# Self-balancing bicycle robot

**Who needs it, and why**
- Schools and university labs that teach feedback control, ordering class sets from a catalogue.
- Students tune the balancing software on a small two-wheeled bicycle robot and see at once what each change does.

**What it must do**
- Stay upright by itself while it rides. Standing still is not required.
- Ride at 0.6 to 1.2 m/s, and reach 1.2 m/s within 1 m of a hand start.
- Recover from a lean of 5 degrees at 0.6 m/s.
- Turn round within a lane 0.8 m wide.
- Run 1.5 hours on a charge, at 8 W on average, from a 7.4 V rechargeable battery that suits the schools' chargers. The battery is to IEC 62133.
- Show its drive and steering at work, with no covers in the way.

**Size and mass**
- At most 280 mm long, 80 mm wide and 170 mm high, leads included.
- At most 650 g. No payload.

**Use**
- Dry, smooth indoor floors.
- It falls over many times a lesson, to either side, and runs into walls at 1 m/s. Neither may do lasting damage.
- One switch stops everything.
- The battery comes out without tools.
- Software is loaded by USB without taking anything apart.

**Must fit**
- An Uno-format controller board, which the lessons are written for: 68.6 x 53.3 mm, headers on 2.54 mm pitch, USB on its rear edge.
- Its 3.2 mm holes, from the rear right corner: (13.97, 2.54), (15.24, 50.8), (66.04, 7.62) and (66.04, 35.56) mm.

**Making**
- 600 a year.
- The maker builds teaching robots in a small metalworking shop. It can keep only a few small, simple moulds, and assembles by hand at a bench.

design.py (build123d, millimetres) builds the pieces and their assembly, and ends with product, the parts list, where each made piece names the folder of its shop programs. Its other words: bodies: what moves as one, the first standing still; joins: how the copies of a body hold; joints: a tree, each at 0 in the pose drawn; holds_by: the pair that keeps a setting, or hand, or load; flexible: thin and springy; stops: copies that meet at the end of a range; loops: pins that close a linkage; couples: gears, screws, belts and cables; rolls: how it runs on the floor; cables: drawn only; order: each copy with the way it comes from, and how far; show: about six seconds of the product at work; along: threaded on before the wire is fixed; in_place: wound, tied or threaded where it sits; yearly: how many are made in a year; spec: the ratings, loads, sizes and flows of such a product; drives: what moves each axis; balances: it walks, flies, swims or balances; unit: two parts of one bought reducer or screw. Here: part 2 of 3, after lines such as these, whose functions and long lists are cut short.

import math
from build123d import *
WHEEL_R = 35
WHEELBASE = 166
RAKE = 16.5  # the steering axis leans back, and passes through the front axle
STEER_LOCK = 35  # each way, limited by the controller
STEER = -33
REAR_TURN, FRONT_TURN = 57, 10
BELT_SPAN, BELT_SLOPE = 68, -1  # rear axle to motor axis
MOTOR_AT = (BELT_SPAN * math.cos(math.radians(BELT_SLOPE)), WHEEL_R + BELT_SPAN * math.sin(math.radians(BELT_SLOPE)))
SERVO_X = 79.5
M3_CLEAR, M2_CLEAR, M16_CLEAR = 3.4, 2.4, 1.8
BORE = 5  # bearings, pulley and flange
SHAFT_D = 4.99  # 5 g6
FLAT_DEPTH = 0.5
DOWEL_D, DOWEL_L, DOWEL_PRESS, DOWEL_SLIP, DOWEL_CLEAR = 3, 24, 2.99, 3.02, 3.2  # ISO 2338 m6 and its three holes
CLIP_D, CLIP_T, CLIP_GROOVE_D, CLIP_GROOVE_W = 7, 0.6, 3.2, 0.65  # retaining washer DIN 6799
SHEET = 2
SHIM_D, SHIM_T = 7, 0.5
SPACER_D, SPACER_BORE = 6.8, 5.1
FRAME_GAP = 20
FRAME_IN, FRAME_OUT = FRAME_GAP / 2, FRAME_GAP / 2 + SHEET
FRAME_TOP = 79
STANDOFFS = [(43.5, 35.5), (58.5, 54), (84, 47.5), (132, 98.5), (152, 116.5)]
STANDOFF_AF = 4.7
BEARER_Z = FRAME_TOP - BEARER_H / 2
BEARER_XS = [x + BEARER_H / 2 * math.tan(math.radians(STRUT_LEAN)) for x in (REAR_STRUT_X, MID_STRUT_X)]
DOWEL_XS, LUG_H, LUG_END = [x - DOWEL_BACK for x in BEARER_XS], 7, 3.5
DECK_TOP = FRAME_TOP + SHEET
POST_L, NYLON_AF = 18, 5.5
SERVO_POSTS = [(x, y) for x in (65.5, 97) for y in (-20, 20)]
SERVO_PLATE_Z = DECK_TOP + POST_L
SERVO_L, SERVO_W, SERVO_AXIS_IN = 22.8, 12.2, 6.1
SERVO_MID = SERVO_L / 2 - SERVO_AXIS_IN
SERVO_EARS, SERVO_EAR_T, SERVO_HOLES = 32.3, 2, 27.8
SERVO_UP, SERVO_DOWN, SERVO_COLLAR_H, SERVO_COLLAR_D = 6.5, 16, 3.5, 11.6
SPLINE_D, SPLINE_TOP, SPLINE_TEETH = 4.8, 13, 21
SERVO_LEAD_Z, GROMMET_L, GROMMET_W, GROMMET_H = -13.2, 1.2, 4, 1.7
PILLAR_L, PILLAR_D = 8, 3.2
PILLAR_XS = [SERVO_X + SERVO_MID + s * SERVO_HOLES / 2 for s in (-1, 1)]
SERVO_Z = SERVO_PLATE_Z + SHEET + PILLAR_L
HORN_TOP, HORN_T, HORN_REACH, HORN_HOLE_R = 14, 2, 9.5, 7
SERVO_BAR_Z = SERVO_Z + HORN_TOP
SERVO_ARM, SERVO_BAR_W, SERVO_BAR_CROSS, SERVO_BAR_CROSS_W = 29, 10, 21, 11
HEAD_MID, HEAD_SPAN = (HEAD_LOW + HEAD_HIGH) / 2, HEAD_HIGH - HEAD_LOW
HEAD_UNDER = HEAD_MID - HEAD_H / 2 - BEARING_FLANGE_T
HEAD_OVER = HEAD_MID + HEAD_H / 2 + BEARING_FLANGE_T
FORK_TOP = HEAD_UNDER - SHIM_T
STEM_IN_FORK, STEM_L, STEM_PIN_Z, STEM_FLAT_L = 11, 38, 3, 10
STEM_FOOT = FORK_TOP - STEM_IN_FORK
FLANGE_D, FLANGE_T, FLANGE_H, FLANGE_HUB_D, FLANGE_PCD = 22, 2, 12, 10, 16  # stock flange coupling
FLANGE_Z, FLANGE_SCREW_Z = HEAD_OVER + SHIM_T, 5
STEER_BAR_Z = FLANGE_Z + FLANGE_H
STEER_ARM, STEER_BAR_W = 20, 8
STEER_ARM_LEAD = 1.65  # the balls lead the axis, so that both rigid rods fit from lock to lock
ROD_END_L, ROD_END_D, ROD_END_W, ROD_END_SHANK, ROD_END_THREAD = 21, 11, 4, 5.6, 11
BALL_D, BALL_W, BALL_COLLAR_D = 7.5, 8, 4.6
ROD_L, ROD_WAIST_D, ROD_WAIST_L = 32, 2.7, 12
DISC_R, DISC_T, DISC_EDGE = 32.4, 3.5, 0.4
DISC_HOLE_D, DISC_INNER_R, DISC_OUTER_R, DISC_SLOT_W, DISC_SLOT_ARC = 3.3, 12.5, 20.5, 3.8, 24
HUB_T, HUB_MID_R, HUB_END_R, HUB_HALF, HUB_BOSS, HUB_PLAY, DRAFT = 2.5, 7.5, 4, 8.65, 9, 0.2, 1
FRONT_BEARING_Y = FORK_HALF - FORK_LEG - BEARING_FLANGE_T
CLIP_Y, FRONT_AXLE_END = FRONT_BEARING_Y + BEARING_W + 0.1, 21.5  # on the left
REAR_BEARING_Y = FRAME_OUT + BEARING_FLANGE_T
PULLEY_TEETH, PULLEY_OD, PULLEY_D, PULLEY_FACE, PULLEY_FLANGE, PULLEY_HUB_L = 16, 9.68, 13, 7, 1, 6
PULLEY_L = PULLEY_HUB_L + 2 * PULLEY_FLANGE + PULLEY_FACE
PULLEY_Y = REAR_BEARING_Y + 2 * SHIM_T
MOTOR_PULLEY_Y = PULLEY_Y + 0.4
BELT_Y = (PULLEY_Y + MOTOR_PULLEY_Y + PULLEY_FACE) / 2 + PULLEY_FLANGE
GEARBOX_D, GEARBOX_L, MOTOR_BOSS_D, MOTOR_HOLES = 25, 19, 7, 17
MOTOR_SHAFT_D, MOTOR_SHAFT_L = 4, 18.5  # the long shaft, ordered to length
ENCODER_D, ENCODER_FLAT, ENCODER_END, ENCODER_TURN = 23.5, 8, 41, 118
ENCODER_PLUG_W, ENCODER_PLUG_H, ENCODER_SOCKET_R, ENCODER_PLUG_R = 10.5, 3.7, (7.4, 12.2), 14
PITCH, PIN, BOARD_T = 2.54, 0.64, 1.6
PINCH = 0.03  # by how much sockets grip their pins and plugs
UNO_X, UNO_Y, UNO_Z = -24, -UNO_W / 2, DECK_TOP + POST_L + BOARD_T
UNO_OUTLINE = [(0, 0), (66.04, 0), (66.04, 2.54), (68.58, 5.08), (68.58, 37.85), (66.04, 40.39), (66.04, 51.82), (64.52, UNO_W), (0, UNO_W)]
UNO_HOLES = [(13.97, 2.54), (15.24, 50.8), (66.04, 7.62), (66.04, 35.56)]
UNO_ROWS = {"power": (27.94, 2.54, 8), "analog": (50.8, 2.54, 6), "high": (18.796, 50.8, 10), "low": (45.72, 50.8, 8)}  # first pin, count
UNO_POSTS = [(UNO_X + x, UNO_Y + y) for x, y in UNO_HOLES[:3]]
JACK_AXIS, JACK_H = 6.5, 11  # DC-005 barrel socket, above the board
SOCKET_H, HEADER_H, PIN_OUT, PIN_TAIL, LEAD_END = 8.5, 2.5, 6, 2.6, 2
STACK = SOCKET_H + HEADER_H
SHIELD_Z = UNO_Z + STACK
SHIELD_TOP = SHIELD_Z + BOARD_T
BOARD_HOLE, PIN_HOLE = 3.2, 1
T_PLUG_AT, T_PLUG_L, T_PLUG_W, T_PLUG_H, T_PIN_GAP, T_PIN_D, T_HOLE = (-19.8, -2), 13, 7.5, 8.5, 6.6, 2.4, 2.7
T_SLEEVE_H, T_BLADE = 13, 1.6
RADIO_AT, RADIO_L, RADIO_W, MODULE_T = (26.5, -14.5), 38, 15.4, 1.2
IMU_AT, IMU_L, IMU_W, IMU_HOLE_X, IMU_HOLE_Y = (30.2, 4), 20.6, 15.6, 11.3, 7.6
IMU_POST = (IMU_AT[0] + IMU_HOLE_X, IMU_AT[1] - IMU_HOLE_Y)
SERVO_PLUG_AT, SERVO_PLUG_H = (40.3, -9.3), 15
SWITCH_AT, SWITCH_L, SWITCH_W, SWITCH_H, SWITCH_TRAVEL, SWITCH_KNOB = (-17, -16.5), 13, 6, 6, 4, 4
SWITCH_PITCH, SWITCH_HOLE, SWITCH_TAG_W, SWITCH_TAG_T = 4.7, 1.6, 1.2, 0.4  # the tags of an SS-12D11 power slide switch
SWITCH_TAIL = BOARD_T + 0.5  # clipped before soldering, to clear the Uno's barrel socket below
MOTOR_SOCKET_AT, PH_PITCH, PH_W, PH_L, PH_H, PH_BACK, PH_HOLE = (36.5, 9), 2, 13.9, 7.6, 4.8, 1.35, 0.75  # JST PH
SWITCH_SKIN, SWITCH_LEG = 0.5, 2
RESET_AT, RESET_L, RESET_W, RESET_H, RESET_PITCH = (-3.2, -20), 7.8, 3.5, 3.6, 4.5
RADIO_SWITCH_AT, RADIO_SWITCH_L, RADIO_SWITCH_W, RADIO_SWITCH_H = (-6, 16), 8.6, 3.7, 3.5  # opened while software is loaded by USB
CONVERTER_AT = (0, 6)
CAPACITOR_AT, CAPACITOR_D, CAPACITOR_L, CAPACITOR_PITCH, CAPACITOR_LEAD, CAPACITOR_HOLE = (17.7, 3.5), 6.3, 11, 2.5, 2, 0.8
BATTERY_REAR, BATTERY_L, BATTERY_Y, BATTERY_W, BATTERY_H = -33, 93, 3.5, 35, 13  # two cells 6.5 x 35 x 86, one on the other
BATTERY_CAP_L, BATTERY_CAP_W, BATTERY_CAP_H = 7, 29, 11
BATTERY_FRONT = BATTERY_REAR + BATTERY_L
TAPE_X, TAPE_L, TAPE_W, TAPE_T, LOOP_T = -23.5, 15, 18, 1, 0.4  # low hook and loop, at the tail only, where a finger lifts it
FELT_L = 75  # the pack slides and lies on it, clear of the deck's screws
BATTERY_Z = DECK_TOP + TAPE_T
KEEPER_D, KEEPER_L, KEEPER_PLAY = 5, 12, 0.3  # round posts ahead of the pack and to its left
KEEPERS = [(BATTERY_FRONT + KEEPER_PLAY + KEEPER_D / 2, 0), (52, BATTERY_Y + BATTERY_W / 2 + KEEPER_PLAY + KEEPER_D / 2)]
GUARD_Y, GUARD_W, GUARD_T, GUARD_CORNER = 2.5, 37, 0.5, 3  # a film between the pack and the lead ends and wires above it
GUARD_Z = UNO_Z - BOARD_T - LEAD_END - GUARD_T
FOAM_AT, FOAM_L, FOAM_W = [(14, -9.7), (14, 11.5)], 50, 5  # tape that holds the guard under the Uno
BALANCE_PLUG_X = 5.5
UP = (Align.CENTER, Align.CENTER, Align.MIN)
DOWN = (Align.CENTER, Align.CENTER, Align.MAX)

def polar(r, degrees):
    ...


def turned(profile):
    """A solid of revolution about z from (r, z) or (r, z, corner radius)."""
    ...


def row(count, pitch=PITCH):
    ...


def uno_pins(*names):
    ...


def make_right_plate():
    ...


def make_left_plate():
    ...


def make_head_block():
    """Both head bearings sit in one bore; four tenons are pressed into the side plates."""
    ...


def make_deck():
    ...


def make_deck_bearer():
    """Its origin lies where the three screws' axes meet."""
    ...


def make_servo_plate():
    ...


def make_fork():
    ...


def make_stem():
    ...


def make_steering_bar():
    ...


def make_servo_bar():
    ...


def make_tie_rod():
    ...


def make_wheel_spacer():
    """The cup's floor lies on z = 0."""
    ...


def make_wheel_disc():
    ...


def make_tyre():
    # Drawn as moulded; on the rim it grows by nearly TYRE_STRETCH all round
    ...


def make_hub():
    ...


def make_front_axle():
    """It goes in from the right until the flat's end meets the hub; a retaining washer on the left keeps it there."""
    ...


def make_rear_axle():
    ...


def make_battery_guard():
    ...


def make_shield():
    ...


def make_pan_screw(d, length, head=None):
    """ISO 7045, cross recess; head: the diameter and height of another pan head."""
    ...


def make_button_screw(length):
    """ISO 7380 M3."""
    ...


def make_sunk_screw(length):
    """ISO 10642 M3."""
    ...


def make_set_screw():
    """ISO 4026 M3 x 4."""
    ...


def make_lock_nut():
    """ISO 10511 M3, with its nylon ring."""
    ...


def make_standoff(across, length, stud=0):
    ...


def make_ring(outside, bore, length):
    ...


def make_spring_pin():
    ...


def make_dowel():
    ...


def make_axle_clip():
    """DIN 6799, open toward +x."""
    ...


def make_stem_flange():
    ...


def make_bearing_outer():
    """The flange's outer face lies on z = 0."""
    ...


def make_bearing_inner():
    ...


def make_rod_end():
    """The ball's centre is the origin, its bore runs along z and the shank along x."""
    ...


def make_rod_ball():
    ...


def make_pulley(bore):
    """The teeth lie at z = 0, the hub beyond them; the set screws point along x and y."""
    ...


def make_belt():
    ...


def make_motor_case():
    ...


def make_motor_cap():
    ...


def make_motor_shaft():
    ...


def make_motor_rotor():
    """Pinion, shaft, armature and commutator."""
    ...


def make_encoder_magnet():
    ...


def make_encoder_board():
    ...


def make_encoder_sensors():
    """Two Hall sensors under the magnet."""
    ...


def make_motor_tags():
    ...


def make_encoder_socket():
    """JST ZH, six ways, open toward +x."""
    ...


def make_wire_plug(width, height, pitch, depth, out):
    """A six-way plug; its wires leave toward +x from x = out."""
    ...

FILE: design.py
# ---- Bought: servo
def make_servo_case():
    with BuildPart() as case:
        with BuildSketch(Plane.XY.offset(-SERVO_DOWN)):
            with Locations((SERVO_MID, 0)):
                RectangleRounded(SERVO_L, SERVO_W, 0.6)
        extrude(amount=SERVO_DOWN + SERVO_UP)
        fillet(case.edges().group_by(Axis.Z)[-1], 0.4)
        with BuildSketch(Plane.XY.offset(3.3), Plane.XY.offset(-10.3)):  # seams between lid, middle and floor
            with Locations((SERVO_MID, 0)):
                Rectangle(SERVO_L + 1, SERVO_W + 1)
                Rectangle(SERVO_L - 0.5, SERVO_W - 0.5, mode=Mode.SUBTRACT)
        extrude(amount=0.25, mode=Mode.SUBTRACT)
        with BuildSketch():
            with Locations((SERVO_MID, 0)):
                RectangleRounded(SERVO_EARS, SERVO_W, 1)
                with GridLocations(SERVO_HOLES, 0, 2, 1):
                    Circle(1.1, mode=Mode.SUBTRACT)
                with GridLocations(SERVO_EARS - 1, 0, 2, 1):
                    Rectangle(2.4, 1.2, mode=Mode.SUBTRACT)
        extrude(amount=SERVO_EAR_T)
        with BuildSketch(*[Plane.XZ.offset(y) for y in row(2, 7)]):  # gussets on the ears
            with Locations((SERVO_MID, SERVO_EAR_T)):
                Trapezoid(SERVO_EARS - 2, 1.2, 17, align=(Align.CENTER, Align.MIN))
        extrude(amount=0.5, both=True)
        with BuildSketch(Plane.XY.offset(SERVO_UP - 1)):
            Circle(SERVO_COLLAR_D / 2)
            with Locations((SERVO_COLLAR_D / 2 + 0.8, 0)):
                Circle(2.8)
        extrude(amount=SERVO_COLLAR_H + 1)
        with Locations((0, 0, SERVO_UP + SERVO_COLLAR_H)):
            Hole(SPLINE_D / 2 + 0.03, 6)
        with Locations((-SERVO_AXIS_IN, 0, SERVO_LEAD_Z)):
            Box(GROMMET_L, GROMMET_W, GROMMET_H, align=(Align.MAX, Align.CENTER, Align.CENTER))
        with Locations(*[Plane.ZY.offset(SERVO_AXIS_IN + GROMMET_L) * Pos(SERVO_LEAD_Z, y) for y in row(3, 1.05)]):
            Hole(0.55, 1)  # where the lead comes out
    return case.part


def spline_sketch():
    with BuildSketch() as spline:
        Polygon(*[polar(SPLINE_D / 2 - 0.25 * (k % 2), 180 * k / SPLINE_TEETH) for k in range(2 * SPLINE_TEETH)], align=None)
    return spline.sketch


def make_servo_output():
    collar = SERVO_UP + SERVO_COLLAR_H
    with BuildPart() as output:
        with Locations((0, 0, collar)):
            Cylinder(SPLINE_D / 2, 6, align=DOWN)
        with BuildSketch(Plane.XY.offset(collar)):
            add(spline_sketch())
        extrude(amount=SPLINE_TOP - collar)
        with Locations((0, 0, SPLINE_TOP)):
            Hole(2 / 2, 5)
    return output.part


def make_servo_horn():
    with BuildPart() as horn:
        with BuildSketch(Plane.XY.offset(HORN_TOP)):
            SlotOverall(2 * HORN_REACH, 4.4)
            SlotOverall(2 * HORN_REACH, 4.4, rotation=90)
            with PolarLocations(HORN_HOLE_R, 4):
                Circle(1.6 / 2, mode=Mode.SUBTRACT)
        extrude(amount=-HORN_T)
        with Locations((0, 0, HORN_TOP)):
            Cylinder(3.6, 3.6, align=DOWN)
            Hole(M2_CLEAR / 2)
        with BuildSketch(Plane.XY.offset(SPLINE_TOP)):
            add(spline_sketch())
        extrude(amount=-3, mode=Mode.SUBTRACT)
    return horn.part


# ---- Bought: Arduino Uno; z = 0 is the top of its board
def make_uno_board():
    with BuildPart() as board:
        with BuildSketch():
            Polygon(*UNO_OUTLINE, align=None)
            with Locations(*UNO_HOLES):
                Circle(BOARD_HOLE / 2, mode=Mode.SUBTRACT)
        extrude(amount=-BOARD_T)
    return board.part


def make_uno_lead_ends():
    """Under the board: headers, processor, programming headers, crystal, and the USB and barrel sockets."""
    with BuildPart() as ends:
        with BuildSketch(Plane.XY.offset(-BOARD_T)):
            with Locations(*uno_pins(*UNO_ROWS), *[(46 + x, 17 + y) for x in row(14) for y in row(2, 3 * PITCH)], *[(64.9 + x, 27.9 + y) for x in row(2) for y in row(3)],
                           *[(18.3 + x, 46 + y) for x in row(3) for y in row(2)], *[(19 + x, 26) for x in row(2, 4.9)], *[(7.7 + x, 38.1 + y) for x in row(2, 2) for y in row(2, 2.5)]):
                Rectangle(PIN, PIN)
            with Locations(*[(4, 38.1 + y) for y in row(2, 12)], (8.5, 2.9), (5.5, 7.62), (11.5, 7.62)):
                Circle(1)
        extrude(amount=-LEAD_END)
    return ends.part


def make_uno_sockets(*names):
    with BuildPart() as sockets:
        for x, y, count in (UNO_ROWS[n] for n in names):
            with Locations((x + (count - 1) * PITCH / 2, y)):
                Box(count * PITCH, 2.5, SOCKET_H, align=UP)
        with Locations(*[(x, y, SOCKET_H) for x, y in uno_pins(*names)]):
            Box(PIN - PINCH, PIN - PINCH, PIN_OUT + 0.5, align=DOWN, mode=Mode.SUBTRACT)
    return sockets.part


def make_uno_usb():
    """USB type B."""
    with BuildPart() as socket:
        with Locations((-6.3, 38.1)):
            Box(16.2, 12, 10.6, align=(Align.MIN, Align.CENTER, Align.MIN))
        with BuildSketch(Plane.YZ.offset(-6.3)):
            with Locations((38.1, 5.4)):
                Polygon((-4.2, -3.9), (4.2, -3.9), (4.2, 2.4), (2.8, 3.9), (-2.8, 3.9), (-4.2, 2.4), align=None)
                Rectangle(5.6, 3.2, mode=Mode.SUBTRACT)
        extrude(amount=8.5, mode=Mode.SUBTRACT)
        with Locations(*[(-5.7, 38.1 + y, 0) for y in row(2, 12)]):  # seams of the folded shell
            Box(0.25, 0.5, 10.2, align=UP, mode=Mode.SUBTRACT)
    return socket.part


def make_uno_jack():
    """Barrel socket 5.5 x 2.1."""
    with BuildPart() as jack:
        with Locations((-1.8, 7.62)):
            Box(3.3, 9, JACK_H, align=(Align.MIN, Align.CENTER, Align.MIN))
            Box(12.8, 9, JACK_AXIS, align=(Align.MIN, Align.CENTER, Align.MIN))
        with Locations(Plane.YZ.offset(-1.8) * Pos(7.62, JACK_AXIS)):
            Cylinder(4, 12.8, align=UP)
            Cylinder(3.15, 9, align=UP, mode=Mode.SUBTRACT)
            with Locations((0, 0, 1.5)):
                Cylinder(1, 8, align=UP)
    return jack.part


def make_uno_chips():
    """Processor, USB bridge, regulator, diode, reset button and the programming header."""
    with BuildPart() as chips:
        for x, y, length, width, height in ((46, 17, 35, 7.5, 4), (20, 35, 5, 5, 1), (7, 18, 3.5, 6.5, 1.6), (22, 16, 4.3, 2.6, 2), (6, 49.5, 6, 6, 3.5), (64.9, 27.9, 5, 7.6, 2.5)):
            with Locations((x, y)):
                Box(length, width, height, align=UP)
    return chips.part


def make_uno_cans():
    """Two capacitors, the crystal and the barrel socket's side tag."""
    with BuildPart() as cans:
        with Locations((18.5, 9.5), (25.5, 9.5)):
            Cylinder(3.15, 5.4, align=UP)
        fillet(cans.edges().group_by(Axis.Z)[-1], 0.4)
        with BuildSketch():
            with Locations((19, 26)):
                SlotOverall(11, 4.5)
        extrude(amount=3.5)
        with Locations((8.5, 2.9)):
            Box(2.4, 0.4, 4.5, align=UP)
    return cans.part


# ---- Bought: what stands on the shield; z = 0 is the shield's top
def header_bar(count):
    """A pin header's bar along y, notched between the pins."""
    with BuildSketch() as bar:
        Rectangle(2.5, count * PITCH)
        with GridLocations(2.5, PITCH, 2, count + 1):
            RegularPolygon(0.4, 4, mode=Mode.SUBTRACT)
    return bar.sketch


def make_shield_header_bars():
    with BuildPart() as bars:
        with BuildSketch(Plane.XY.offset(SOCKET_H)):
            for x, y, count in UNO_ROWS.values():
                with Locations((x + (count - 1) * PITCH / 2, y)):
                    add(header_bar(count), rotation=90)
            with Locations(*uno_pins(*UNO_ROWS)):
                Rectangle(PIN, PIN, mode=Mode.SUBTRACT)
        extrude(amount=HEADER_H)
    return bars.part


def make_shield_pins():
    with BuildPart() as pins:
        with Locations(*[(x, y, SOCKET_H - PIN_OUT) for x, y in uno_pins(*UNO_ROWS)]):
            Box(PIN, PIN, PIN_OUT + HEADER_H + PIN_TAIL, align=UP)
        with Locations(*[(x, y, STACK + BOARD_T) for x, y in uno_pins(*UNO_ROWS)]):
            Cone(0.85, 0.5, 0.7, align=UP)  # solder
    return pins.part


def make_module_socket(count):
    with BuildPart() as socket:
        Box(2.5, count * PITCH, SOCKET_H, align=UP)
        with GridLocations(0, PITCH, 1, count):
            Box(PIN, PIN, PIN_TAIL, align=DOWN)
        with Locations(*[(0, y, SOCKET_H) for y in row(count)]):
            Box(PIN - PINCH, PIN - PINCH, PIN_OUT + 0.5, align=DOWN, mode=Mode.SUBTRACT)
    return socket.part


def make_pin_header(count):
    """The bar stands on z = 0, the long pins point up."""
    with BuildPart() as header:
        extrude(header_bar(count), amount=HEADER_H)
        with Locations(*[(0, y, -PIN_TAIL) for y in row(count)]):
            Box(PIN, PIN, PIN_TAIL + HEADER_H + PIN_OUT, align=UP)
    return header.part


def make_solder_joints(count):
    """On a module's board, over the tails of its header."""
    with BuildPart() as joints:
        with Locations(*[(0, y, MODULE_T) for y in row(count)]):
            Cone(0.95, 0.5, PIN_TAIL - MODULE_T + 0.2, align=UP)
            Box(PIN, PIN, PIN_TAIL - MODULE_T, align=UP, mode=Mode.SUBTRACT)
    return joints.part


def make_servo_plug():
    with BuildPart() as plug:
        Box(2.6, 3 * PITCH + 0.3, SERVO_PLUG_H, align=UP)
        with GridLocations(0, PITCH, 1, 3):
            Box(PIN - PINCH, PIN - PINCH, PIN_OUT + 0.5, align=UP, mode=Mode.SUBTRACT)
        with Locations(*[(0, y, SERVO_PLUG_H) for y in row(3)]):
            Box(1.8, 1.8, 2, align=DOWN, mode=Mode.SUBTRACT)
    return plug.part


def module_board(x0, x1, width, count):
    with BuildPart() as board:
        with Locations(((x0 + x1) / 2, 0)):
            Box(x1 - x0, width, MODULE_T, align=UP)
        with GridLocations(0, PITCH, 1, count):
            Box(PIN, PIN, MODULE_T, align=UP, mode=Mode.SUBTRACT)
    return board.part


def make_imu_board():
    with BuildPart() as board:
        add(module_board(-1.5, IMU_W - 1.5, IMU_L, 8))
        with Locations((IMU_HOLE_X, IMU_HOLE_Y), (IMU_HOLE_X, -IMU_HOLE_Y)):
            Hole(BOARD_HOLE / 2)
    return board.part


def make_imu_parts():
    with BuildPart() as parts:
        for x, y, length, width, height in ((7.5, 0, 4, 4, 0.9), (6, 8, 1.6, 2.9, 1.1), (12, 1.5, 1.6, 3.2, 1.6), (5.5, 4.3, 0.8, 1.6, 0.6), (8.5, 4.3, 0.8, 1.6, 0.6), (5, -4.3, 0.8, 1.6, 0.6), (7.3, -4.3, 0.8, 1.6, 0.6), (5, -7.3, 0.8, 1.6, 0.6), (7.3, -7.3, 0.8, 1.6, 0.6)):
            with Locations((x, y, MODULE_T)):
                Box(length, width, height, align=UP)
    return parts.part


def make_radio_board():
    with BuildPart() as board:
        add(module_board(1 - RADIO_L, 1.8, RADIO_W, 6))
        with Locations((-20, 0)):
            Box(27, 13, 1.6, align=DOWN)
    return board.part


def make_radio_sleeve():
    with BuildPart() as sleeve:
        with BuildSketch(Plane.YZ.offset(-1.8)):
            with Locations((0, (MODULE_T - 1.6) / 2)):
                RectangleRounded(RADIO_W + 0.8, MODULE_T + 1.6 + 0.8, 1)
                Rectangle(RADIO_W, MODULE_T + 1.6, mode=Mode.SUBTRACT)
        extrude(amount=2.3 - RADIO_L)
        with Locations((-RADIO_L - 9, 0, MODULE_T)):  # the open end has shrunk back in an arch
            Cylinder(12, 1, align=UP, mode=Mode.SUBTRACT)
    return sleeve.part


def make_motor_socket():
    """JST PH, six ways, open toward +x."""
    with BuildPart() as socket:
        with Locations((-PH_BACK, 0)):
            Box(PH_L, PH_W, PH_H, align=(Align.MIN, Align.CENTER, Align.MIN))
        with Locations((PH_L - PH_BACK, 0, PH_H / 2)):
            Box(10, PH_W - 1.2, PH_H - 1.2, mode=Mode.SUBTRACT)
        with GridLocations(0, PH_PITCH, 1, 6):
            Box(0.5, 0.5, PIN_TAIL, align=DOWN)
    return socket.part


def make_switch_body():
    with BuildPart() as body:
        with Locations((SWITCH_W / 2, 0)):
            Box(SWITCH_W - SWITCH_LEG, SWITCH_L, SWITCH_H - SWITCH_SKIN, align=(Align.MAX, Align.CENTER, Align.MIN))
        with Locations((SWITCH_SKIN - SWITCH_W / 2, 0, SWITCH_H / 2)):
            Box(2.1, SWITCH_L - 0.8, SWITCH_H - 2 * SWITCH_SKIN, align=(Align.MIN, Align.CENTER, Align.CENTER), mode=Mode.SUBTRACT)
        with GridLocations(0, SWITCH_PITCH, 1, 3):
            Box(SWITCH_TAG_T, SWITCH_TAG_W, SWITCH_SKIN, align=UP, mode=Mode.SUBTRACT)
    return body.part


def make_switch_frame():
    """Slide switch, right angle, with its tags: the knob looks toward -x."""
    with BuildPart() as frame:
        Box(SWITCH_W, SWITCH_L, SWITCH_H, align=UP)
        add(make_switch_body(), mode=Mode.SUBTRACT)
        with Locations((-SWITCH_W / 2, 0, SWITCH_H / 2)):
            Box(2 * SWITCH_SKIN, SWITCH_KNOB + SWITCH_TRAVEL, SWITCH_KNOB + 0.1, mode=Mode.SUBTRACT)
        with Locations((SWITCH_SKIN - SWITCH_W / 2, 0, SWITCH_H / 2)):
            Box(2.1, SWITCH_L - 0.8, SWITCH_H - 2 * SWITCH_SKIN, align=(Align.MIN, Align.CENTER, Align.CENTER), mode=Mode.SUBTRACT)
        with BuildSketch(Plane.XY.offset(SWITCH_H)):
            with Locations(*[(0.8, y) for y in row(2, 7)]):
                Rectangle(2, 2)
            with Locations((SWITCH_W / 2, 0)):
                Rectangle(SWITCH_W, 1)
        extrude(amount=-SWITCH_SKIN, mode=Mode.SUBTRACT)
        with GridLocations(0, SWITCH_PITCH, 1, 3):
            Box(SWITCH_TAG_T, SWITCH_TAG_W, SWITCH_TAIL, align=DOWN)
    return frame.part


def make_switch_knob():
    with BuildPart() as knob:
        with Locations((0.55 - SWITCH_W / 2, 0, SWITCH_H / 2)):
            Box(4.5, SWITCH_KNOB, SWITCH_KNOB, align=(Align.MAX, Align.CENTER, Align.CENTER))
            Box(2, SWITCH_L - SWITCH_TRAVEL - 1, SWITCH_H - 1.1, align=(Align.MIN, Align.CENTER, Align.CENTER))
    return knob.part


def make_reset_switch():
    """Tactile switch, right angle: the button looks toward -y."""
    with BuildPart() as switch:
        with Locations((0, 0.5)):
            Box(RESET_L, RESET_W, RESET_H, align=UP)
        with GridLocations(RESET_PITCH, 0, 2, 1):
            Box(0.7, 0.3, PIN_TAIL, align=DOWN)
    return switch.part


def make_reset_bracket():
    with BuildPart() as bracket:
        with BuildSketch(Plane.XZ.offset(RESET_W / 2 - 0.5)):
            Rectangle(RESET_L, RESET_H, align=(Align.CENTER, Align.MIN))
            Rectangle(RESET_L - 3, RESET_H - 0.9, align=(Align.CENTER, Align.MIN), mode=Mode.SUBTRACT)
        extrude(amount=0.3)
    return bracket.part


def make_reset_button():
    with BuildPart() as button:
        with Locations((0, 0.5 - RESET_W / 2, RESET_H / 2)):
            Box(3, 1.6, 1.5, align=(Align.CENTER, Align.MAX, Align.CENTER))
    return button.part


def make_radio_switch():
    """Slide switch, upright."""
    with BuildPart() as switch:
        Box(RADIO_SWITCH_L, RADIO_SWITCH_W, RADIO_SWITCH_H, align=UP)
        with Locations((1, 0, RADIO_SWITCH_H)):
            Box(1.5, 1.5, 3, align=UP)
        with GridLocations(PITCH, 0, 3, 1):
            Box(0.5, 0.5, PIN_TAIL, align=DOWN)
    return switch.part


def make_supply_converter():
    """Coil and chip."""
    with BuildPart() as parts:
        Box(6, 6, 3, align=UP)
        with Locations((5.5, 0)):
            Box(1.6, 2.9, 1.1, align=UP)
    return parts.part


def make_lying_capacitor():
    """The can lies along y, with its leads bent down into the board."""
    r = CAPACITOR_D / 2
    with BuildPart() as capacitor:
        with Locations(Location((0, CAPACITOR_LEAD, r), (-90, 0, 0))):
            add(turned([(0, 0), (r, 0, 0.4), (r, 1.2), (r - 0.35, 1.7), (r, 2.2), (r, CAPACITOR_L, 0.5), (r - 1, CAPACITOR_L), (r - 1, CAPACITOR_L - 0.15), (0, CAPACITOR_L - 0.15)]))
        for x in row(2, CAPACITOR_PITCH):
            with BuildLine() as lead:
                FilletPolyline((x, 0, -PIN_TAIL), (x, 0, r), (x, CAPACITOR_LEAD + 0.5, r), radius=1)
            with BuildSketch(Plane((x, 0, -PIN_TAIL))):
                Circle(0.25)
            sweep(path=lead.line)
    return capacitor.part


def t_blades(thickness):
    """The two blades of a T plug, one across the other."""
    with BuildSketch() as blades:
        with Locations((0, -T_PIN_GAP / 2)):
            Rectangle(4, thickness)
        with Locations((0, T_PIN_GAP / 2)):
            Rectangle(thickness, 4)
    return blades.sketch


def make_t_socket():
    with BuildPart() as socket:
        with BuildSketch():
            RectangleRounded(T_PLUG_W, T_PLUG_L, 0.6)
        extrude(amount=T_PLUG_H)
        with BuildSketch(Plane.XY.offset(T_PLUG_H)):
            add(t_blades(T_BLADE))
        extrude(amount=6)
        with GridLocations(0, T_PIN_GAP, 1, 2):
            Cylinder(T_PIN_D / 2, PIN_TAIL, align=DOWN)
    return socket.part


def make_t_plug():
    with BuildPart() as plug:
        with BuildSketch():
            RectangleRounded(T_PLUG_W, T_PLUG_L, 0.6)
        extrude(amount=T_PLUG_H)
        with BuildSketch():
            add(t_blades(T_BLADE - PINCH))
        extrude(amount=6.5, mode=Mode.SUBTRACT)
    return plug.part


def make_t_sleeve():
    """Heat-shrink sleeve over a solder tag and its lead."""
    with BuildPart() as sleeve:
        for z, length, width in ((0, 5, 3.4), (4.5, 5, 3.4), (6, 3.8, 3.4), (T_SLEEVE_H, 3.4, 3.4)):
            with BuildSketch(Plane.XY.offset(z)):
                RectangleRounded(length, width, 1.5)
        loft(ruled=True)
    return sleeve.part


# ---- Bought: battery
def make_battery():
    """Two cells, and the padded cap over their protection board."""
    with BuildPart() as pack:
        with BuildSketch(Plane.YZ.offset(BATTERY_CAP_L)):
            with Locations(*[(0, BATTERY_H / 2 + z) for z in row(2, BATTERY_H / 2)]):
                RectangleRounded(BATTERY_W, BATTERY_H / 2, 2)
        extrude(amount=BATTERY_L - BATTERY_CAP_L)
        for x, width, height in ((0, BATTERY_CAP_W, BATTERY_CAP_H), (BATTERY_CAP_L, BATTERY_W, BATTERY_H)):
            with BuildSketch(Plane.YZ.offset(x)):
                RectangleRounded(width, height, 2, align=(Align.CENTER, Align.MIN))
        loft()
    return pack.part


def make_balance_plug():
    """JST XH, three ways; it lies against the battery's side."""
    with BuildPart() as plug:
        Box(7.5, 4, 7.5, align=(Align.MIN, Align.MAX, Align.CENTER))
        Box(1, 4.8, 9.8, align=(Align.MIN, Align.MAX, Align.CENTER))
    return plug.part


def make_tape(length, width, thickness):
    with BuildPart() as tape:
        Box(length, width, thickness, align=UP)
    return tape.part


# ---- Places
RIGHTWARD, LEFTWARD, FLIP = Rot(90, 0, 0), Rot(-90, 0, 0), Rot(180, 0, 0)  # where a piece's z points
HEAD = Location((WHEELBASE, 0, WHEEL_R), (0, -RAKE, 0))
FORK = HEAD * Rot(0, 0, STEER)
FRONT = FORK * RIGHTWARD * Rot(0, 0, FRONT_TURN)
REAR = Pos(0, 0, WHEEL_R) * RIGHTWARD * Rot(0, 0, REAR_TURN) * FLIP
MOTOR = Pos(MOTOR_AT[0], FRAME_IN, MOTOR_AT[1]) * RIGHTWARD
ENCODER = MOTOR * Rot(0, 0, ENCODER_TURN)
ENCODER_PLUG = ENCODER * Pos(ENCODER_SOCKET_R[1], 0, ENCODER_END + ENCODER_PLUG_H / 2)
REAR_PULLEY = REAR * Pos(0, 0, PULLEY_Y)
MOTOR_PULLEY = MOTOR * Pos(0, 0, FRAME_IN - MOTOR_PULLEY_Y) * Rot(0, 180, 0)
SERVO = Pos(SERVO_X, 0, SERVO_Z)
UNO = Pos(UNO_X, UNO_Y, UNO_Z)
IMU = Pos(*IMU_AT, SHIELD_TOP + STACK)
RADIO = Pos(*RADIO_AT, SHIELD_TOP + STACK)
SERVO_PLUG = Pos(*SERVO_PLUG_AT, SHIELD_TOP + HEADER_H) * Rot(0, 0, -90)
MOTOR_PLUG = Pos(MOTOR_SOCKET_AT[0] + PH_L - PH_BACK, MOTOR_SOCKET_AT[1], SHIELD_TOP + PH_H / 2)
T_TOP = SHIELD_TOP + 2 * T_PLUG_H
SIDES = (-1, 1)  # right, left


def steering_balls(steer):
    return [HEAD * Rot(0, 0, steer) * Pos(STEER_ARM_LEAD, s * STEER_ARM, STEER_BAR_Z - BALL_W / 2) for s in SIDES]


def servo_balls(turn):
    return [Pos(SERVO_X, 0, SERVO_BAR_Z - BALL_W / 2) * Rot(0, 0, turn) * Pos(0, s * SERVO_ARM) for s in SIDES]


def servo_turn(steer):
    """The servo's angle at which both rods have the same length."""
    low, high = -60, 60
    for _ in range(40):
        turn = (low + high) / 2
        right, left = [(a.position - b.position).length for a, b in zip(steering_balls(steer), servo_balls(turn))]
        low, high = (turn, high) if right > left else (low, turn)
    return turn


SERVO_TURN, SERVO_LOCK = servo_turn(STEER), servo_turn(STEER_LOCK)
HORN = SERVO * Rot(0, 0, SERVO_TURN)
REAR_BALLS, FRONT_BALLS = servo_balls(SERVO_TURN), steering_balls(STEER)
ROD_WAYS = [(b.position - a.position).normalized() for a, b in zip(REAR_BALLS, FRONT_BALLS)]


def way(place, direction=(0, 0, 1)):
    """A direction of a placed piece, in the robot's frame."""
    return (place * Pos(*direction)).position - place.position


def rod_end_place(ball, along):
    up = way(ball)
    return Location(Plane(ball.position, x_dir=along, z_dir=up - along * up.dot(along)))


ROD_ENDS = [rod_end_place(ball, along * s) for k, along in enumerate(ROD_WAYS) for ball, s in ((REAR_BALLS[k], 1), (FRONT_BALLS[k], -1))]
BALLS = [REAR_BALLS[0], FRONT_BALLS[0], REAR_BALLS[1], FRONT_BALLS[1]]
RODS = [Location(Plane((a.position + b.position) / 2, z_dir=along)) for a, b, along in zip(REAR_BALLS, FRONT_BALLS, ROD_WAYS)]
BEARINGS = [REAR * Pos(0, 0, -REAR_BEARING_Y), REAR * FLIP * Pos(0, 0, -REAR_BEARING_Y), HEAD * Pos(0, 0, HEAD_UNDER), HEAD * Pos(0, 0, HEAD_OVER) * FLIP,
            FRONT * Pos(0, 0, FRONT_BEARING_Y), FRONT * FLIP * Pos(0, 0, FRONT_BEARING_Y)]
STEM_PIN = FORK * Pos(0, 0, STEM_FOOT + STEM_PIN_Z) * Rot(0, 90, 0)
AXLE_CLIP = FRONT * Pos(0, 0, -CLIP_Y - CLIP_T)
SET_SCREWS = [pulley * Rot(0, 0, turn) * Location((r - flat + 4, 0, PULLEY_L - PULLEY_HUB_L / 2), (0, 90, 0))
              for pulley, r in ((REAR_PULLEY, SHAFT_D / 2), (MOTOR_PULLEY, MOTOR_SHAFT_D / 2)) for turn, flat in ((90, FLAT_DEPTH), (0, 0))]
SET_SCREWS += [FORK * Location((SHAFT_D / 2 - FLAT_DEPTH + 4, 0, FLANGE_Z + FLANGE_SCREW_Z), (0, 90, 0))]
FRAME_HOLES = STANDOFFS + [(x, BEARER_Z) for x in BEARER_XS]

if __name__ == "__main__":
    bearer, disc, tyre, hub, tie_rod, wheel_spacer = make_deck_bearer(), make_wheel_disc(), make_tyre(), make_hub(), make_tie_rod(), make_wheel_spacer()

    m3x6, black_m3x5, m3x10, m3x14, nylon_m3x6 = make_pan_screw(3, 6), make_pan_screw(3, 5), make_pan_screw(3, 10), make_pan_screw(3, 14), make_pan_screw(3, 6, (5.6, 1.7))
    m2x5, m16x4, button, sunk, set_screw, lock_nut, dowel = make_pan_screw(2, 5), make_pan_screw(1.6, 4), make_button_screw(6), make_sunk_screw(8), make_set_screw(), make_lock_nut(), make_dowel()
    standoff, post, nylon_post, pillar = make_standoff(STANDOFF_AF, FRAME_GAP), make_standoff(STANDOFF_AF, POST_L), make_standoff(NYLON_AF, POST_L), make_ring(PILLAR_D, 2, PILLAR_L)
    outer, inner, shim, rod_end, ball = make_bearing_outer(), make_bearing_inner(), make_ring(SHIM_D, SPACER_BORE, SHIM_T), make_rod_end(), make_rod_ball()
    keeper, foam = make_ring(KEEPER_D, 3, KEEPER_L), make_tape(FOAM_L, FOAM_W, LEAD_END)
    assembly = Compound(children=[
        Pos(0, FRAME_OUT, 0) * RIGHTWARD * make_left_plate(),  # Left plate-1
        Pos(0, -FRAME_IN, 0) * RIGHTWARD * make_right_plate(),  # Right plate-1
        *[Pos(x, FRAME_IN, z) * RIGHTWARD * standoff for x, z in STANDOFFS],  # Cross standoff
        *[Pos(x, 0, BEARER_Z) * bearer for x in BEARER_XS],  # Deck bearer
        *[Pos(x, DOWEL_L / 2, BEARER_Z) * RIGHTWARD * dowel for x in DOWEL_XS],  # Dowel
        *[Pos(x, FRAME_OUT, z) * LEFTWARD * m3x6 for x, z in FRAME_HOLES],  # Screw
        *[Pos(x, -FRAME_OUT, z) * RIGHTWARD * m3x6 for x, z in FRAME_HOLES],  # Screw
        HEAD * Pos(0, 0, HEAD_MID) * make_head_block(),  # Head block-1
        *[place * outer for place in BEARINGS],  # Bearing outer ring
        *[place * inner for place in BEARINGS],  # Bearing inner ring
        Pos(0, 0, FRAME_TOP) * make_deck(),  # Deck-1
        *[Pos(x, 0, DECK_TOP) * sunk for x in BEARER_XS],  # Deck screw
        *[Pos(x, y, DECK_TOP) * post for x, y in SERVO_POSTS],  # Servo post
        *[Pos(x, y, DECK_TOP) * nylon_post for x, y in UNO_POSTS],  # Board post
        *[Pos(x, y, DECK_TOP) * keeper for x, y in KEEPERS],  # Battery post
        *[Pos(x, y, FRAME_TOP) * FLIP * m3x6 for x, y in SERVO_POSTS],  # Screw
        *[Pos(x, y, FRAME_TOP) * FLIP * m3x10 for x, y in UNO_POSTS + KEEPERS],  # Post screw
        Pos(0, 0, SERVO_PLATE_Z) * make_servo_plate(),  # Servo plate-1
        *[Pos(x, y, SERVO_PLATE_Z + SHEET) * m3x6 for x, y in SERVO_POSTS],  # Screw
        # Wheels
        *[place * disc for place in (REAR, FRONT)],  # Wheel disc
        *[place * tyre for place in (REAR, FRONT)],  # Tyre
        *[place * hub for place in (REAR, FRONT)],  # Hub
        *[place * Pos(s * DISC_INNER_R, 0, DISC_T / 2 + HUB_T) * m3x10 for place in (REAR, FRONT) for s in SIDES],  # Hub screw
        *[place * Pos(s * DISC_INNER_R, 0, -DISC_T / 2) * FLIP * lock_nut for place in (REAR, FRONT) for s in SIDES],  # Hub nut
        REAR * make_rear_axle(),  # Rear axle-1
        FRONT * make_front_axle(),  # Front axle-1
        *[FRONT * side * Pos(0, 0, HUB_HALF) * wheel_spacer for side in (Rot(0, 0, 0), FLIP)],  # Wheel spacer
        AXLE_CLIP * make_axle_clip(),  # Axle clip-1
        # Rear drive
        MOTOR * make_motor_case(),  # Motor case-1
        MOTOR * make_motor_cap(),  # Motor cap-1
        MOTOR * make_motor_shaft(),  # Motor shaft-1
        MOTOR * make_motor_rotor(),  # Motor rotor-1
        MOTOR * make_encoder_magnet(),  # Encoder magnet-1
        ENCODER * make_encoder_board(),  # Encoder board-1
        ENCODER * make_encoder_sensors(),  # Encoder sensors-1
        ENCODER * make_motor_tags(),  # Motor tags-1
        ENCODER * make_encoder_socket(),  # Encoder socket-1
        ENCODER_PLUG * make_wire_plug(ENCODER_PLUG_W, ENCODER_PLUG_H, 1.5, 3.5, ENCODER_PLUG_R - ENCODER_SOCKET_R[1]),  # Encoder plug-1
        *[Pos(MOTOR_AT[0], FRAME_OUT, MOTOR_AT[1] + s * MOTOR_HOLES / 2) * LEFTWARD * button for s in SIDES],  # Button screw
        *[REAR * Pos(0, 0, REAR_BEARING_Y + k * SHIM_T) * shim for k in range(2)],  # Shim
        REAR_PULLEY * make_pulley(BORE),  # Rear pulley-1
        MOTOR_PULLEY * make_pulley(MOTOR_SHAFT_D),  # Motor pulley-1
        *[place * set_screw for place in SET_SCREWS],  # Set screw
        Pos(0, BELT_Y, WHEEL_R) * RIGHTWARD * Rot(0, 0, BELT_SLOPE) * make_belt(),  # Belt-1
        # Fork and head
        FORK * make_fork(),  # Fork-1
        FORK * Pos(0, 0, STEM_FOOT) * make_stem(),  # Stem-1
        STEM_PIN * make_spring_pin(),  # Spring pin-1
        *[FORK * Pos(0, 0, z) * shim for z in (FORK_TOP, HEAD_OVER)],  # Shim
        FORK * Pos(0, 0, FLANGE_Z) * make_stem_flange(),  # Stem flange-1
        FORK * Pos(0, 0, STEER_BAR_Z) * make_steering_bar(),  # Steering bar-1
        *[FORK * Pos(*polar(FLANGE_PCD / 2, 90 * k), STEER_BAR_Z + SHEET) * black_m3x5 for k in range(4)],  # Flange screw
        # Servo and linkage
        *[Pos(x, 0, SERVO_PLATE_Z + SHEET) * pillar for x in PILLAR_XS],  # Servo pillar
        *[Pos(x, 0, SERVO_PLATE_Z) * FLIP * m2x5 for x in PILLAR_XS],  # Servo screw
        *[Pos(x, 0, SERVO_Z + SERVO_EAR_T) * m2x5 for x in PILLAR_XS],  # Servo screw
        SERVO * make_servo_case(),  # Servo case-1
        HORN * make_servo_output(),  # Servo output-1
        HORN * make_servo_horn(),  # Servo horn-1
        HORN * Pos(0, 0, HORN_TOP) * make_servo_bar(),  # Servo bar-1
        HORN * Pos(0, 0, HORN_TOP + SHEET) * m2x5,  # Servo screw-5
        *[HORN * Pos(*polar(HORN_HOLE_R, 90 * k), HORN_TOP + SHEET) * m16x4 for k in range(4)],  # Horn screw
        *[place * rod_end for place in ROD_ENDS],  # Rod end
        *[place * ball for place in BALLS],  # Rod ball
        *[place * tie_rod for place in RODS],  # Tie rod
        *[place * Pos(0, 0, BALL_W / 2 + SHEET) * m3x14 for place in BALLS],  # Rod end screw
        *[place * Pos(0, 0, -BALL_W / 2) * FLIP * lock_nut for place in BALLS],  # Lock nut
        # Battery
        Pos(TAPE_X, BATTERY_Y, DECK_TOP) * make_tape(TAPE_L, TAPE_W, TAPE_T - LOOP_T),  # Hook strip-1
        Pos(TAPE_X, BATTERY_Y, BATTERY_Z - LOOP_T) * make_tape(TAPE_L, TAPE_W, LOOP_T),  # Loop strip-1
        Pos(BATTERY_FRONT - FELT_L / 2, BATTERY_Y, DECK_TOP) * make_tape(FELT_L, BATTERY_W, TAPE_T),  # Felt pad-1
        Pos((UNO_X + BATTERY_FRONT) / 2, GUARD_Y, GUARD_Z) * make_battery_guard(),  # Battery guard-1
        *[Pos(x, y, GUARD_Z + GUARD_T) * foam for x, y in FOAM_AT],  # Foam tape
        Pos(BATTERY_REAR, BATTERY_Y, BATTERY_Z) * make_battery(),  # Battery-1
        Pos(BALANCE_PLUG_X, BATTERY_Y - BATTERY_W / 2, BATTERY_Z + BATTERY_H / 2) * make_balance_plug(),  # Balance plug-1
        # Main board
        UNO * make_uno_board(),  # Uno board-1
        UNO * make_uno_lead_ends(),  # Uno lead ends-1
        UNO * make_uno_sockets("power"),  # Uno power socket-1
        UNO * make_uno_sockets("analog"),  # Uno analog socket-1
        UNO * make_uno_sockets("high", "low"),  # Uno digital sockets-1
        UNO * make_uno_usb(),  # Uno USB socket-1
        UNO * make_uno_jack(),  # Uno barrel socket-1
        UNO * make_uno_chips(),  # Uno chips-1
        UNO * make_uno_cans(),  # Uno cans-1
        Pos(*UNO_POSTS[0], UNO_Z) * nylon_m3x6,  # Nylon screw
        Pos(*UNO_POSTS[1], UNO_Z) * make_pan_screw(3, 6, (4.4, 1.7)),  # Small nylon screw-1
        Pos(*UNO_POSTS[2], UNO_Z) * make_standoff(NYLON_AF, STACK, 6),  # Shield post-1
        # Shield and modules
        Pos(0, 0, SHIELD_Z) * make_shield(),  # Shield-1
        UNO * make_shield_header_bars(),  # Shield header bars-1
        UNO * make_shield_pins(),  # Shield header pins-1
        Pos(*UNO_POSTS[2], SHIELD_TOP) * nylon_m3x6,  # Nylon screw
        Pos(*IMU_POST, SHIELD_TOP) * make_standoff(NYLON_AF, STACK),  # Module post-1
        Pos(*IMU_POST, SHIELD_Z) * FLIP * nylon_m3x6,  # Nylon screw
        Pos(*IMU_POST, SHIELD_TOP + STACK + MODULE_T) * nylon_m3x6,  # Nylon screw
        Pos(*IMU_AT, SHIELD_TOP) * make_module_socket(8),  # Inertial socket-1
        IMU * make_imu_board(),  # Inertial sensor board-1
        IMU * make_imu_parts(),  # Inertial sensor chips-1
        IMU * FLIP * make_pin_header(8),  # Inertial sensor header-1
        IMU * make_solder_joints(8),  # Inertial sensor joints-1
        Pos(*RADIO_AT, SHIELD_TOP) * make_module_socket(6),  # Radio socket-1
        RADIO * make_radio_board(),  # Radio board-1
        RADIO * make_radio_sleeve(),  # Radio sleeve-1
        RADIO * FLIP * make_pin_header(6),  # Radio header-1
        RADIO * make_solder_joints(6),  # Radio joints-1
        SERVO_PLUG * Pos(0, 0, -HEADER_H) * make_pin_header(3),  # Servo header-1
        SERVO_PLUG * make_servo_plug(),  # Servo plug-1
        Pos(*MOTOR_SOCKET_AT, SHIELD_TOP) * make_motor_socket(),  # Motor socket-1
        MOTOR_PLUG * make_wire_plug(PH_W, PH_H, PH_PITCH, 5, 1.8),  # Motor plug-1
        Pos(*SWITCH_AT, SHIELD_TOP) * make_switch_frame(),  # Power switch-1
        Pos(*SWITCH_AT, SHIELD_TOP) * make_switch_body(),  # Switch body-1
        Pos(SWITCH_AT[0], SWITCH_AT[1] + SWITCH_TRAVEL / 2, SHIELD_TOP) * make_switch_knob(),  # Switch knob-1
        Pos(*RESET_AT, SHIELD_TOP) * make_reset_switch(),  # Reset switch-1
        Pos(*RESET_AT, SHIELD_TOP) * make_reset_bracket(),  # Reset bracket-1
        Pos(*RESET_AT, SHIELD_TOP) * make_reset_button(),  # Reset button-1
        Pos(*RADIO_SWITCH_AT, SHIELD_TOP) * make_radio_switch(),  # Radio switch-1
        Pos(*CONVERTER_AT, SHIELD_TOP) * make_supply_converter(),  # Supply converter-1
        Pos(*CAPACITOR_AT, SHIELD_TOP) * make_lying_capacitor(),  # Output capacitor-1
        Pos(*T_PLUG_AT, SHIELD_TOP) * make_t_socket(),  # Battery socket-1
        Pos(*T_PLUG_AT, SHIELD_TOP + T_PLUG_H) * make_t_plug(),  # Battery plug-1
        Pos(T_PLUG_AT[0], T_PLUG_AT[1] - T_PIN_GAP / 2, T_TOP) * make_t_sleeve(),  # Plus sleeve-1
        Pos(T_PLUG_AT[0], T_PLUG_AT[1] + T_PIN_GAP / 2, T_TOP) * Rot(0, 0, 90) * make_t_sleeve(),  # Minus sleeve-1
    ])

# ---- Product
def copies(name, *numbers):
    return [f"{name}-{n}" for n in numbers]


def one(*names):
    return [f"{name}-1" for name in names]


def made(name, material, finish, **more):
    return {name: {"folder": name.lower().replace(" ", "_"), "material": material, "finish": finish, **more}}


def unit(bought, parts):
    """The pieces of one bought unit: name, material, finish, grams and its threads."""
    return {name: {"bought": bought, "material": material, "finish": finish, "grams": grams, **({"threads": list(threads)} if threads else {})} for name, material, finish, grams, *threads in parts}


def thread(d, start, end, male=False):
    return {"male": male, "d": d, "pitch": {3: 0.5, 2: 0.4, 1.6: 0.35}[d], "from": list(start), "to": list(end)}


def tapped_through(length, d=3):
    return thread(d, (0, 0, 0), (0, 0, length))


def pulley_threads(bore):
    z = PULLEY_L - PULLEY_HUB_L / 2
    return thread(3, (bore / 2, 0, z), (PULLEY_D / 2, 0, z)), thread(3, (0, bore / 2, z), (0, PULLEY_D / 2, z))


def put(names, direction, travel=30):
    return {"put": [names] if isinstance(names, str) else list(names), "from": list(direction), "travel": travel}


def bearing(n):
    return [f"Bearing outer ring-{n}", f"Bearing inner ring-{n}"]


def wire(d, finish, points, first, last):
    """A lead on the frame through points; it leaves along first and arrives along last."""
    p = [Vector(q) for q in points]
    ways = [Vector(first), *[((b - a).normalized() * (c - b).length + (c - b).normalized() * (b - a).length) for a, b, c in zip(p, p[1:], p[2:])], Vector(last)]
    return {"d": d, "finish": finish, "through": [["frame", list(q), list(w.normalized())] for q, w in zip(p, ways)]}


def motor_wire(k, finish):
    """Across above the servo plate, and down to the right of the battery's bay."""
    y, x = MOTOR_SOCKET_AT[1] + row(6, PH_PITCH)[k], row(6, 1.05)[k]
    end = ENCODER_PLUG * Pos(ENCODER_PLUG_R - ENCODER_SOCKET_R[1], -row(6, 1.5)[k])
    start, out = MOTOR_PLUG.position + Vector(1.8, row(6, PH_PITCH)[k], 0), way(end, (1, 0, 0))
    return wire(1, finish, [start, start + Vector(3.3, -0.6, -1.1), (49.4, y - 3.2, 111 - 0.3 * x), (49, -4, 107 - 1.2 * x), (48.4, -12, 106.8 - x), (46.9, -18.6 + 0.8 * x, 104.8 - 0.8 * x), (GAP_X + 0.5, -20.8 + 1.1 * x, 100),
                            (46.8 + 0.5 * x, -23 + x, 95), (49.2 + x, -26.5 + 0.4 * x, 89), (52 + 1.1 * x, -29, 80), (55 + 0.9 * x, -31 - 0.5 * x, 68), (57 + x, -32.5, 56 + 0.4 * x), end.position], (1, 0, 0), -out)


def servo_wire(k, finish):
    """Back between the battery's guard and the servo plate, then up to its plug."""
    y, lane, top = row(3, 1.05)[k], GUARD_Z + GUARD_T + 0.6, SHIELD_TOP + HEADER_H + SERVO_PLUG_H
    x, start = SERVO_PLUG_AT[0] + row(3)[2 - k], SERVO_Z + SERVO_LEAD_Z
    bend = [(GAP_X + 3.3 + dx, y - 2, lane + 3.3 + dz) for dx, dz in (polar(3.3, angle) for angle in (270, 240, 210, 180))] + [(GAP_X, y - 2, lane + 5)]
    return wire(1, finish, [(SERVO_X - SERVO_AXIS_IN - GROMMET_L, y, start), (68.5, y, start + 0.6), (63.5, y - 0.5, lane), (56, y - 2, lane), (GAP_X + 5, y - 2, lane), *bend,
                            (46.3, y - 2, 112), (46.5, y - 2, top - 6), (46.3, y - 2, top - 0.5), ((46.3 + x) / 2, (y - 2 + SERVO_PLUG_AT[1]) / 2, top + 4.2), (x, SERVO_PLUG_AT[1], top)], (-1, 0, 0), (0, 0, -1))


def balance_wire(k, finish):
    z, side = BATTERY_Z + BATTERY_H / 2 + row(3, 2.5)[k], BATTERY_Y - BATTERY_W / 2
    return wire(1.6, finish, [(BATTERY_REAR, side + 8, z), (BATTERY_REAR - 4.8, side + 6, z - 0.2), (BATTERY_REAR - 6.3, side + 0.5, z - 0.6), (BATTERY_REAR - 2, side - 6.5, z - 1.2), (-24, side - 8, z - 1.5), (-10, side - 4.5, z - 1), (BALANCE_PLUG_X, side - 2, z)], (-1, 0, 0), (1, 0, 0))


PLATE, MILLED, SHAFT = ("aluminium 5052-H32", "aluminium"), ("aluminium 6061-T6", "aluminium"), ("hardened shaft steel", "stainless steel")
GAP_X = 45.6  # between the Uno and the servo plate
GEAR_MOTOR = "gear motor 310, 7.4 V, 25 mm spur gearbox 20:1, 500 rpm, 0.04 N m, with Hall encoder and suppression capacitor"
RIGHT, LEFT, ABOVE, BELOW = (0, -1, 0), (0, 1, 0), (0, 0, 1), (0, 0, -1)
STEER_AXIS, FRONT_AXIS = way(HEAD), way(FORK, (0, 1, 0))
MOTOR_PARTS = one("Motor case", "Motor cap", "Motor shaft", "Motor rotor", "Encoder magnet", "Encoder board", "Encoder sensors", "Motor tags", "Encoder socket")
UNO_PARTS = one("Uno board", "Uno lead ends", "Uno power socket", "Uno analog socket", "Uno digital sockets", "Uno USB socket", "Uno barrel socket", "Uno chips", "Uno cans")
SOLDERED = one("Inertial socket", "Radio socket", "Servo header", "Motor socket", "Battery socket", "Output capacitor", "Radio switch", "Supply converter")
CENTRE = -SERVO_TURN  # the servo joint's value for straight ahead


def wheel_steps(n, place, *more):
    return {"group": f"wheel {n}", "steps": [
        {"put": [f"Wheel disc-{n}"]}, {"put": [f"Tyre-{n}"], "in_place": "opened"},  # stretched over the rim by hand
        put(f"Hub-{n}", way(place)),
        put(copies("Hub screw", 2 * n - 1, 2 * n), way(place), 15), put(copies("Hub nut", 2 * n - 1, 2 * n), -way(place), 10), *more]}


def rod_steps(n):
    return {"group": f"rod {n}", "steps": [
        {"put": [f"Tie rod-{n}"]}, put([f"Rod end-{2 * n - 1}", f"Rod ball-{2 * n - 1}"], -ROD_WAYS[n - 1], 12), put([f"Rod end-{2 * n}", f"Rod ball-{2 * n}"], ROD_WAYS[n - 1], 12)]}


product = {
    "name": "Self-balancing bicycle robot",
    "yearly": 600,
    "pieces": {
        **made("Left plate", *PLATE), **made("Right plate", *PLATE), **made("Deck", *PLATE), **made("Servo plate", *PLATE),
        **made("Steering bar", *PLATE), **made("Servo bar", *PLATE),
        **made("Deck bearer", *MILLED), **made("Head block", *MILLED), **made("Fork", *MILLED),
        **made("Stem", *SHAFT), **made("Front axle", *SHAFT), **made("Rear axle", "stainless steel 303", "stainless steel"),
        **made("Tie rod", "stainless steel 304", "stainless steel", threads=[thread(3, (0, 0, s * ROD_WAIST_L / 2), (0, 0, s * ROD_L / 2), True) for s in SIDES]),
        **made("Wheel spacer", "brass C360", "brass"), **made("Battery guard", "PET", "black plastic", flexible=True),
        **made("Wheel disc", "ABS", "#2f5cb8 plastic"), **made("Hub", "ABS", "#f58220 plastic"), **made("Tyre", "rubber NR", "black rubber"),
        **made("Shield", "FR4", "#1c8a52 plastic"),
        "Screw": {"bought": "ISO7045 M3x6"}, "Post screw": {"bought": "ISO7045 M3x10"}, "Rod end screw": {"bought": "ISO7045 M3x14"}, "Button screw": {"bought": "ISO7380 M3x6"}, "Deck screw": {"bought": "ISO10642 M3x8"},
        "Hub screw": {"bought": "ISO7045 M3x10", "finish": "blackened steel"}, "Hub nut": {"bought": "ISO10511 M3", "finish": "blackened steel"},
        "Flange screw": {"bought": "ISO7045 M3x5", "finish": "blackened steel"}, "Set screw": {"bought": "ISO4026 M3x4", "finish": "blackened steel"},
        "Servo screw": {"bought": "ISO7045 M2x5"}, "Horn screw": {"bought": "ISO7045 M1.6x4"}, "Lock nut": {"bought": "ISO10511 M3"},
        "Dowel": {"bought": "ISO2338 3x24"}, "Axle clip": {"bought": "DIN6799 3.2", "flexible": True},
        "Spring pin": {"bought": "coiled spring pin ISO 8750 2 x 8", "material": "spring steel", "finish": "oiled spring steel", "grams": 0.12, "flexible": True},
        "Belt": {"bought": "timing belt GT2, 2 mm pitch, 6 wide, endless, 168 long, 84 teeth", "material": "rubber", "finish": "black rubber", "grams": 1.3, "flexible": True},
        **unit("nylon pan head screw M3 x 6", [("Nylon screw", "PA6", "white plastic", 0.1, thread(3, (0, 0, 0), (0, 0, -6), True))]),
        **unit("nylon screw M3 x 6, small head", [("Small nylon screw", "PA6", "white plastic", 0.1, thread(3, (0, 0, 0), (0, 0, -6), True))]),
        **unit("shim ring 5 x 7 x 0.5", [("Shim", "stainless steel 304", "stainless steel", 0.07)]),
        **unit("flange coupling, bore 5, flange 22, 4 x M3 on 16", [
            ("Stem flange", "steel", "nickel", 9.9, thread(3, (BORE / 2, 0, FLANGE_SCREW_Z), (FLANGE_HUB_D / 2, 0, FLANGE_SCREW_Z)),
             *[thread(3, (*polar(FLANGE_PCD / 2, 90 * k), FLANGE_H), (*polar(FLANGE_PCD / 2, 90 * k), FLANGE_H - FLANGE_T)) for k in range(4)])]),
        **unit("hexagon standoff M3 x 20, female-female, 4.7 across flats, brass", [("Cross standoff", "brass", "brass", 2.2, tapped_through(FRAME_GAP))]),
        **unit("hexagon standoff M3 x 18, female-female, 4.7 across flats, brass", [("Servo post", "brass", "brass", 2, tapped_through(POST_L))]),
        **unit("round standoff M2 x 8, female-female, brass", [("Servo pillar", "brass", "brass", 0.35, tapped_through(PILLAR_L, 2))]),
        **unit("hexagon standoff M3 x 18, female-female, nylon", [("Board post", "PA6", "white plastic", 0.4, tapped_through(POST_L))]),
        **unit("round standoff M3 x 12, female-female, 5 across, nylon", [("Battery post", "PA6", "black plastic", 0.2, tapped_through(KEEPER_L))]),
        **unit("hexagon standoff M3 x 11, female-female, nylon", [("Module post", "PA6", "white plastic", 0.25, tapped_through(STACK))]),
        **unit("male-female hexagon standoff M3 x 11 + 6, nylon", [("Shield post", "PA6", "white plastic", 0.3, thread(3, (0, 0, STACK), (0, 0, STACK - 7)), thread(3, (0, 0, 0), (0, 0, -6), True))]),
        **unit("flanged ball bearing MF105ZZ, 5 x 10 x 4", [("Bearing outer ring", "bearing steel", "stainless steel", 1), ("Bearing inner ring", "bearing steel", "stainless steel", 0.4)]),
        **unit("female rod end M3, right-hand, bore 3, ball with collars, tilts 20 degrees", [
            ("Rod end", "zinc steel", "zinc steel", 4.2, thread(3, (ROD_END_L, 0, 0), (ROD_END_L - ROD_END_THREAD, 0, 0))), ("Rod ball", "bearing steel", "chrome", 1.4)]),
        **unit("timing pulley GT2, 16 teeth, 6 mm belt, bore 5", [("Rear pulley", "aluminium 6061", "aluminium", 3.3, *pulley_threads(BORE))]),
        **unit("timing pulley GT2, 16 teeth, 6 mm belt, bore 4", [("Motor pulley", "aluminium 6061", "aluminium", 3.6, *pulley_threads(MOTOR_SHAFT_D))]),
        **unit(GEAR_MOTOR, [
            ("Motor case", "steel", "zinc steel", 52, *[thread(3, (0, s * MOTOR_HOLES / 2, 0), (0, s * MOTOR_HOLES / 2, 4.5)) for s in SIDES]), ("Motor cap", "steel", "#6f7570 paint", 3),
            ("Motor shaft", "steel", "stainless steel", 5), ("Motor rotor", "steel and copper", "stainless steel", 11), ("Encoder magnet", "bonded ferrite", "#38383c plastic", 2),
            ("Encoder board", "FR4", "#1c8a52 plastic", 1.3), ("Encoder sensors", "epoxy", "black plastic", 0.1), ("Motor tags", "tin", "tin", 0.1), ("Encoder socket", "PA6", "#efe6d2 plastic", 0.2)]),
        **unit("plug JST ZH, 6 ways", [("Encoder plug", "PA6", "white plastic", 0.2)]),
        **unit("plug JST PH, 6 ways, 2 A", [("Motor plug", "PA6", "white plastic", 0.3)]),
        **unit("board socket JST PH, 6 ways, side entry, 2 A", [("Motor socket", "PA6", "white plastic", 0.4)]),
        **unit("hobby servo micro 14 g, metal gears, potentiometer, 0.3 N m, 4.8 to 6 V", [
            ("Servo case", "PA6-GF30", "#2e2a26 plastic", 12.9), ("Servo output", "brass", "brass", 0.7, thread(2, (0, 0, SPLINE_TOP), (0, 0, SPLINE_TOP - 5)))]),
        **unit("servo cross horn, 21 teeth", [
            ("Servo horn", "acetal (POM)", "black plastic", 0.4, *[thread(1.6, (*polar(HORN_HOLE_R, 90 * k), HORN_TOP), (*polar(HORN_HOLE_R, 90 * k), HORN_TOP - HORN_T)) for k in range(4)])]),
        **unit("servo plug, 3 ways, 2.54 mm pitch", [("Servo plug", "PA6", "black plastic", 0.5)]),
        **unit("pin header 1x3, 2.54 mm pitch, straight", [("Servo header", "PA6", "black plastic", 0.2)]),
        **unit("pin header, female 1x8, 2.54 mm pitch, 8.5 mm high", [("Inertial socket", "PA6", "black plastic", 0.4)]),
        **unit("pin header, female 1x6, 2.54 mm pitch, 8.5 mm high", [("Radio socket", "PA6", "black plastic", 0.3)]),
        **unit("pin header set for Uno R3 shields, 2.54 mm pitch", [("Shield header bars", "PA6", "black plastic", 0.6), ("Shield header pins", "brass", "tin", 1.4)]),
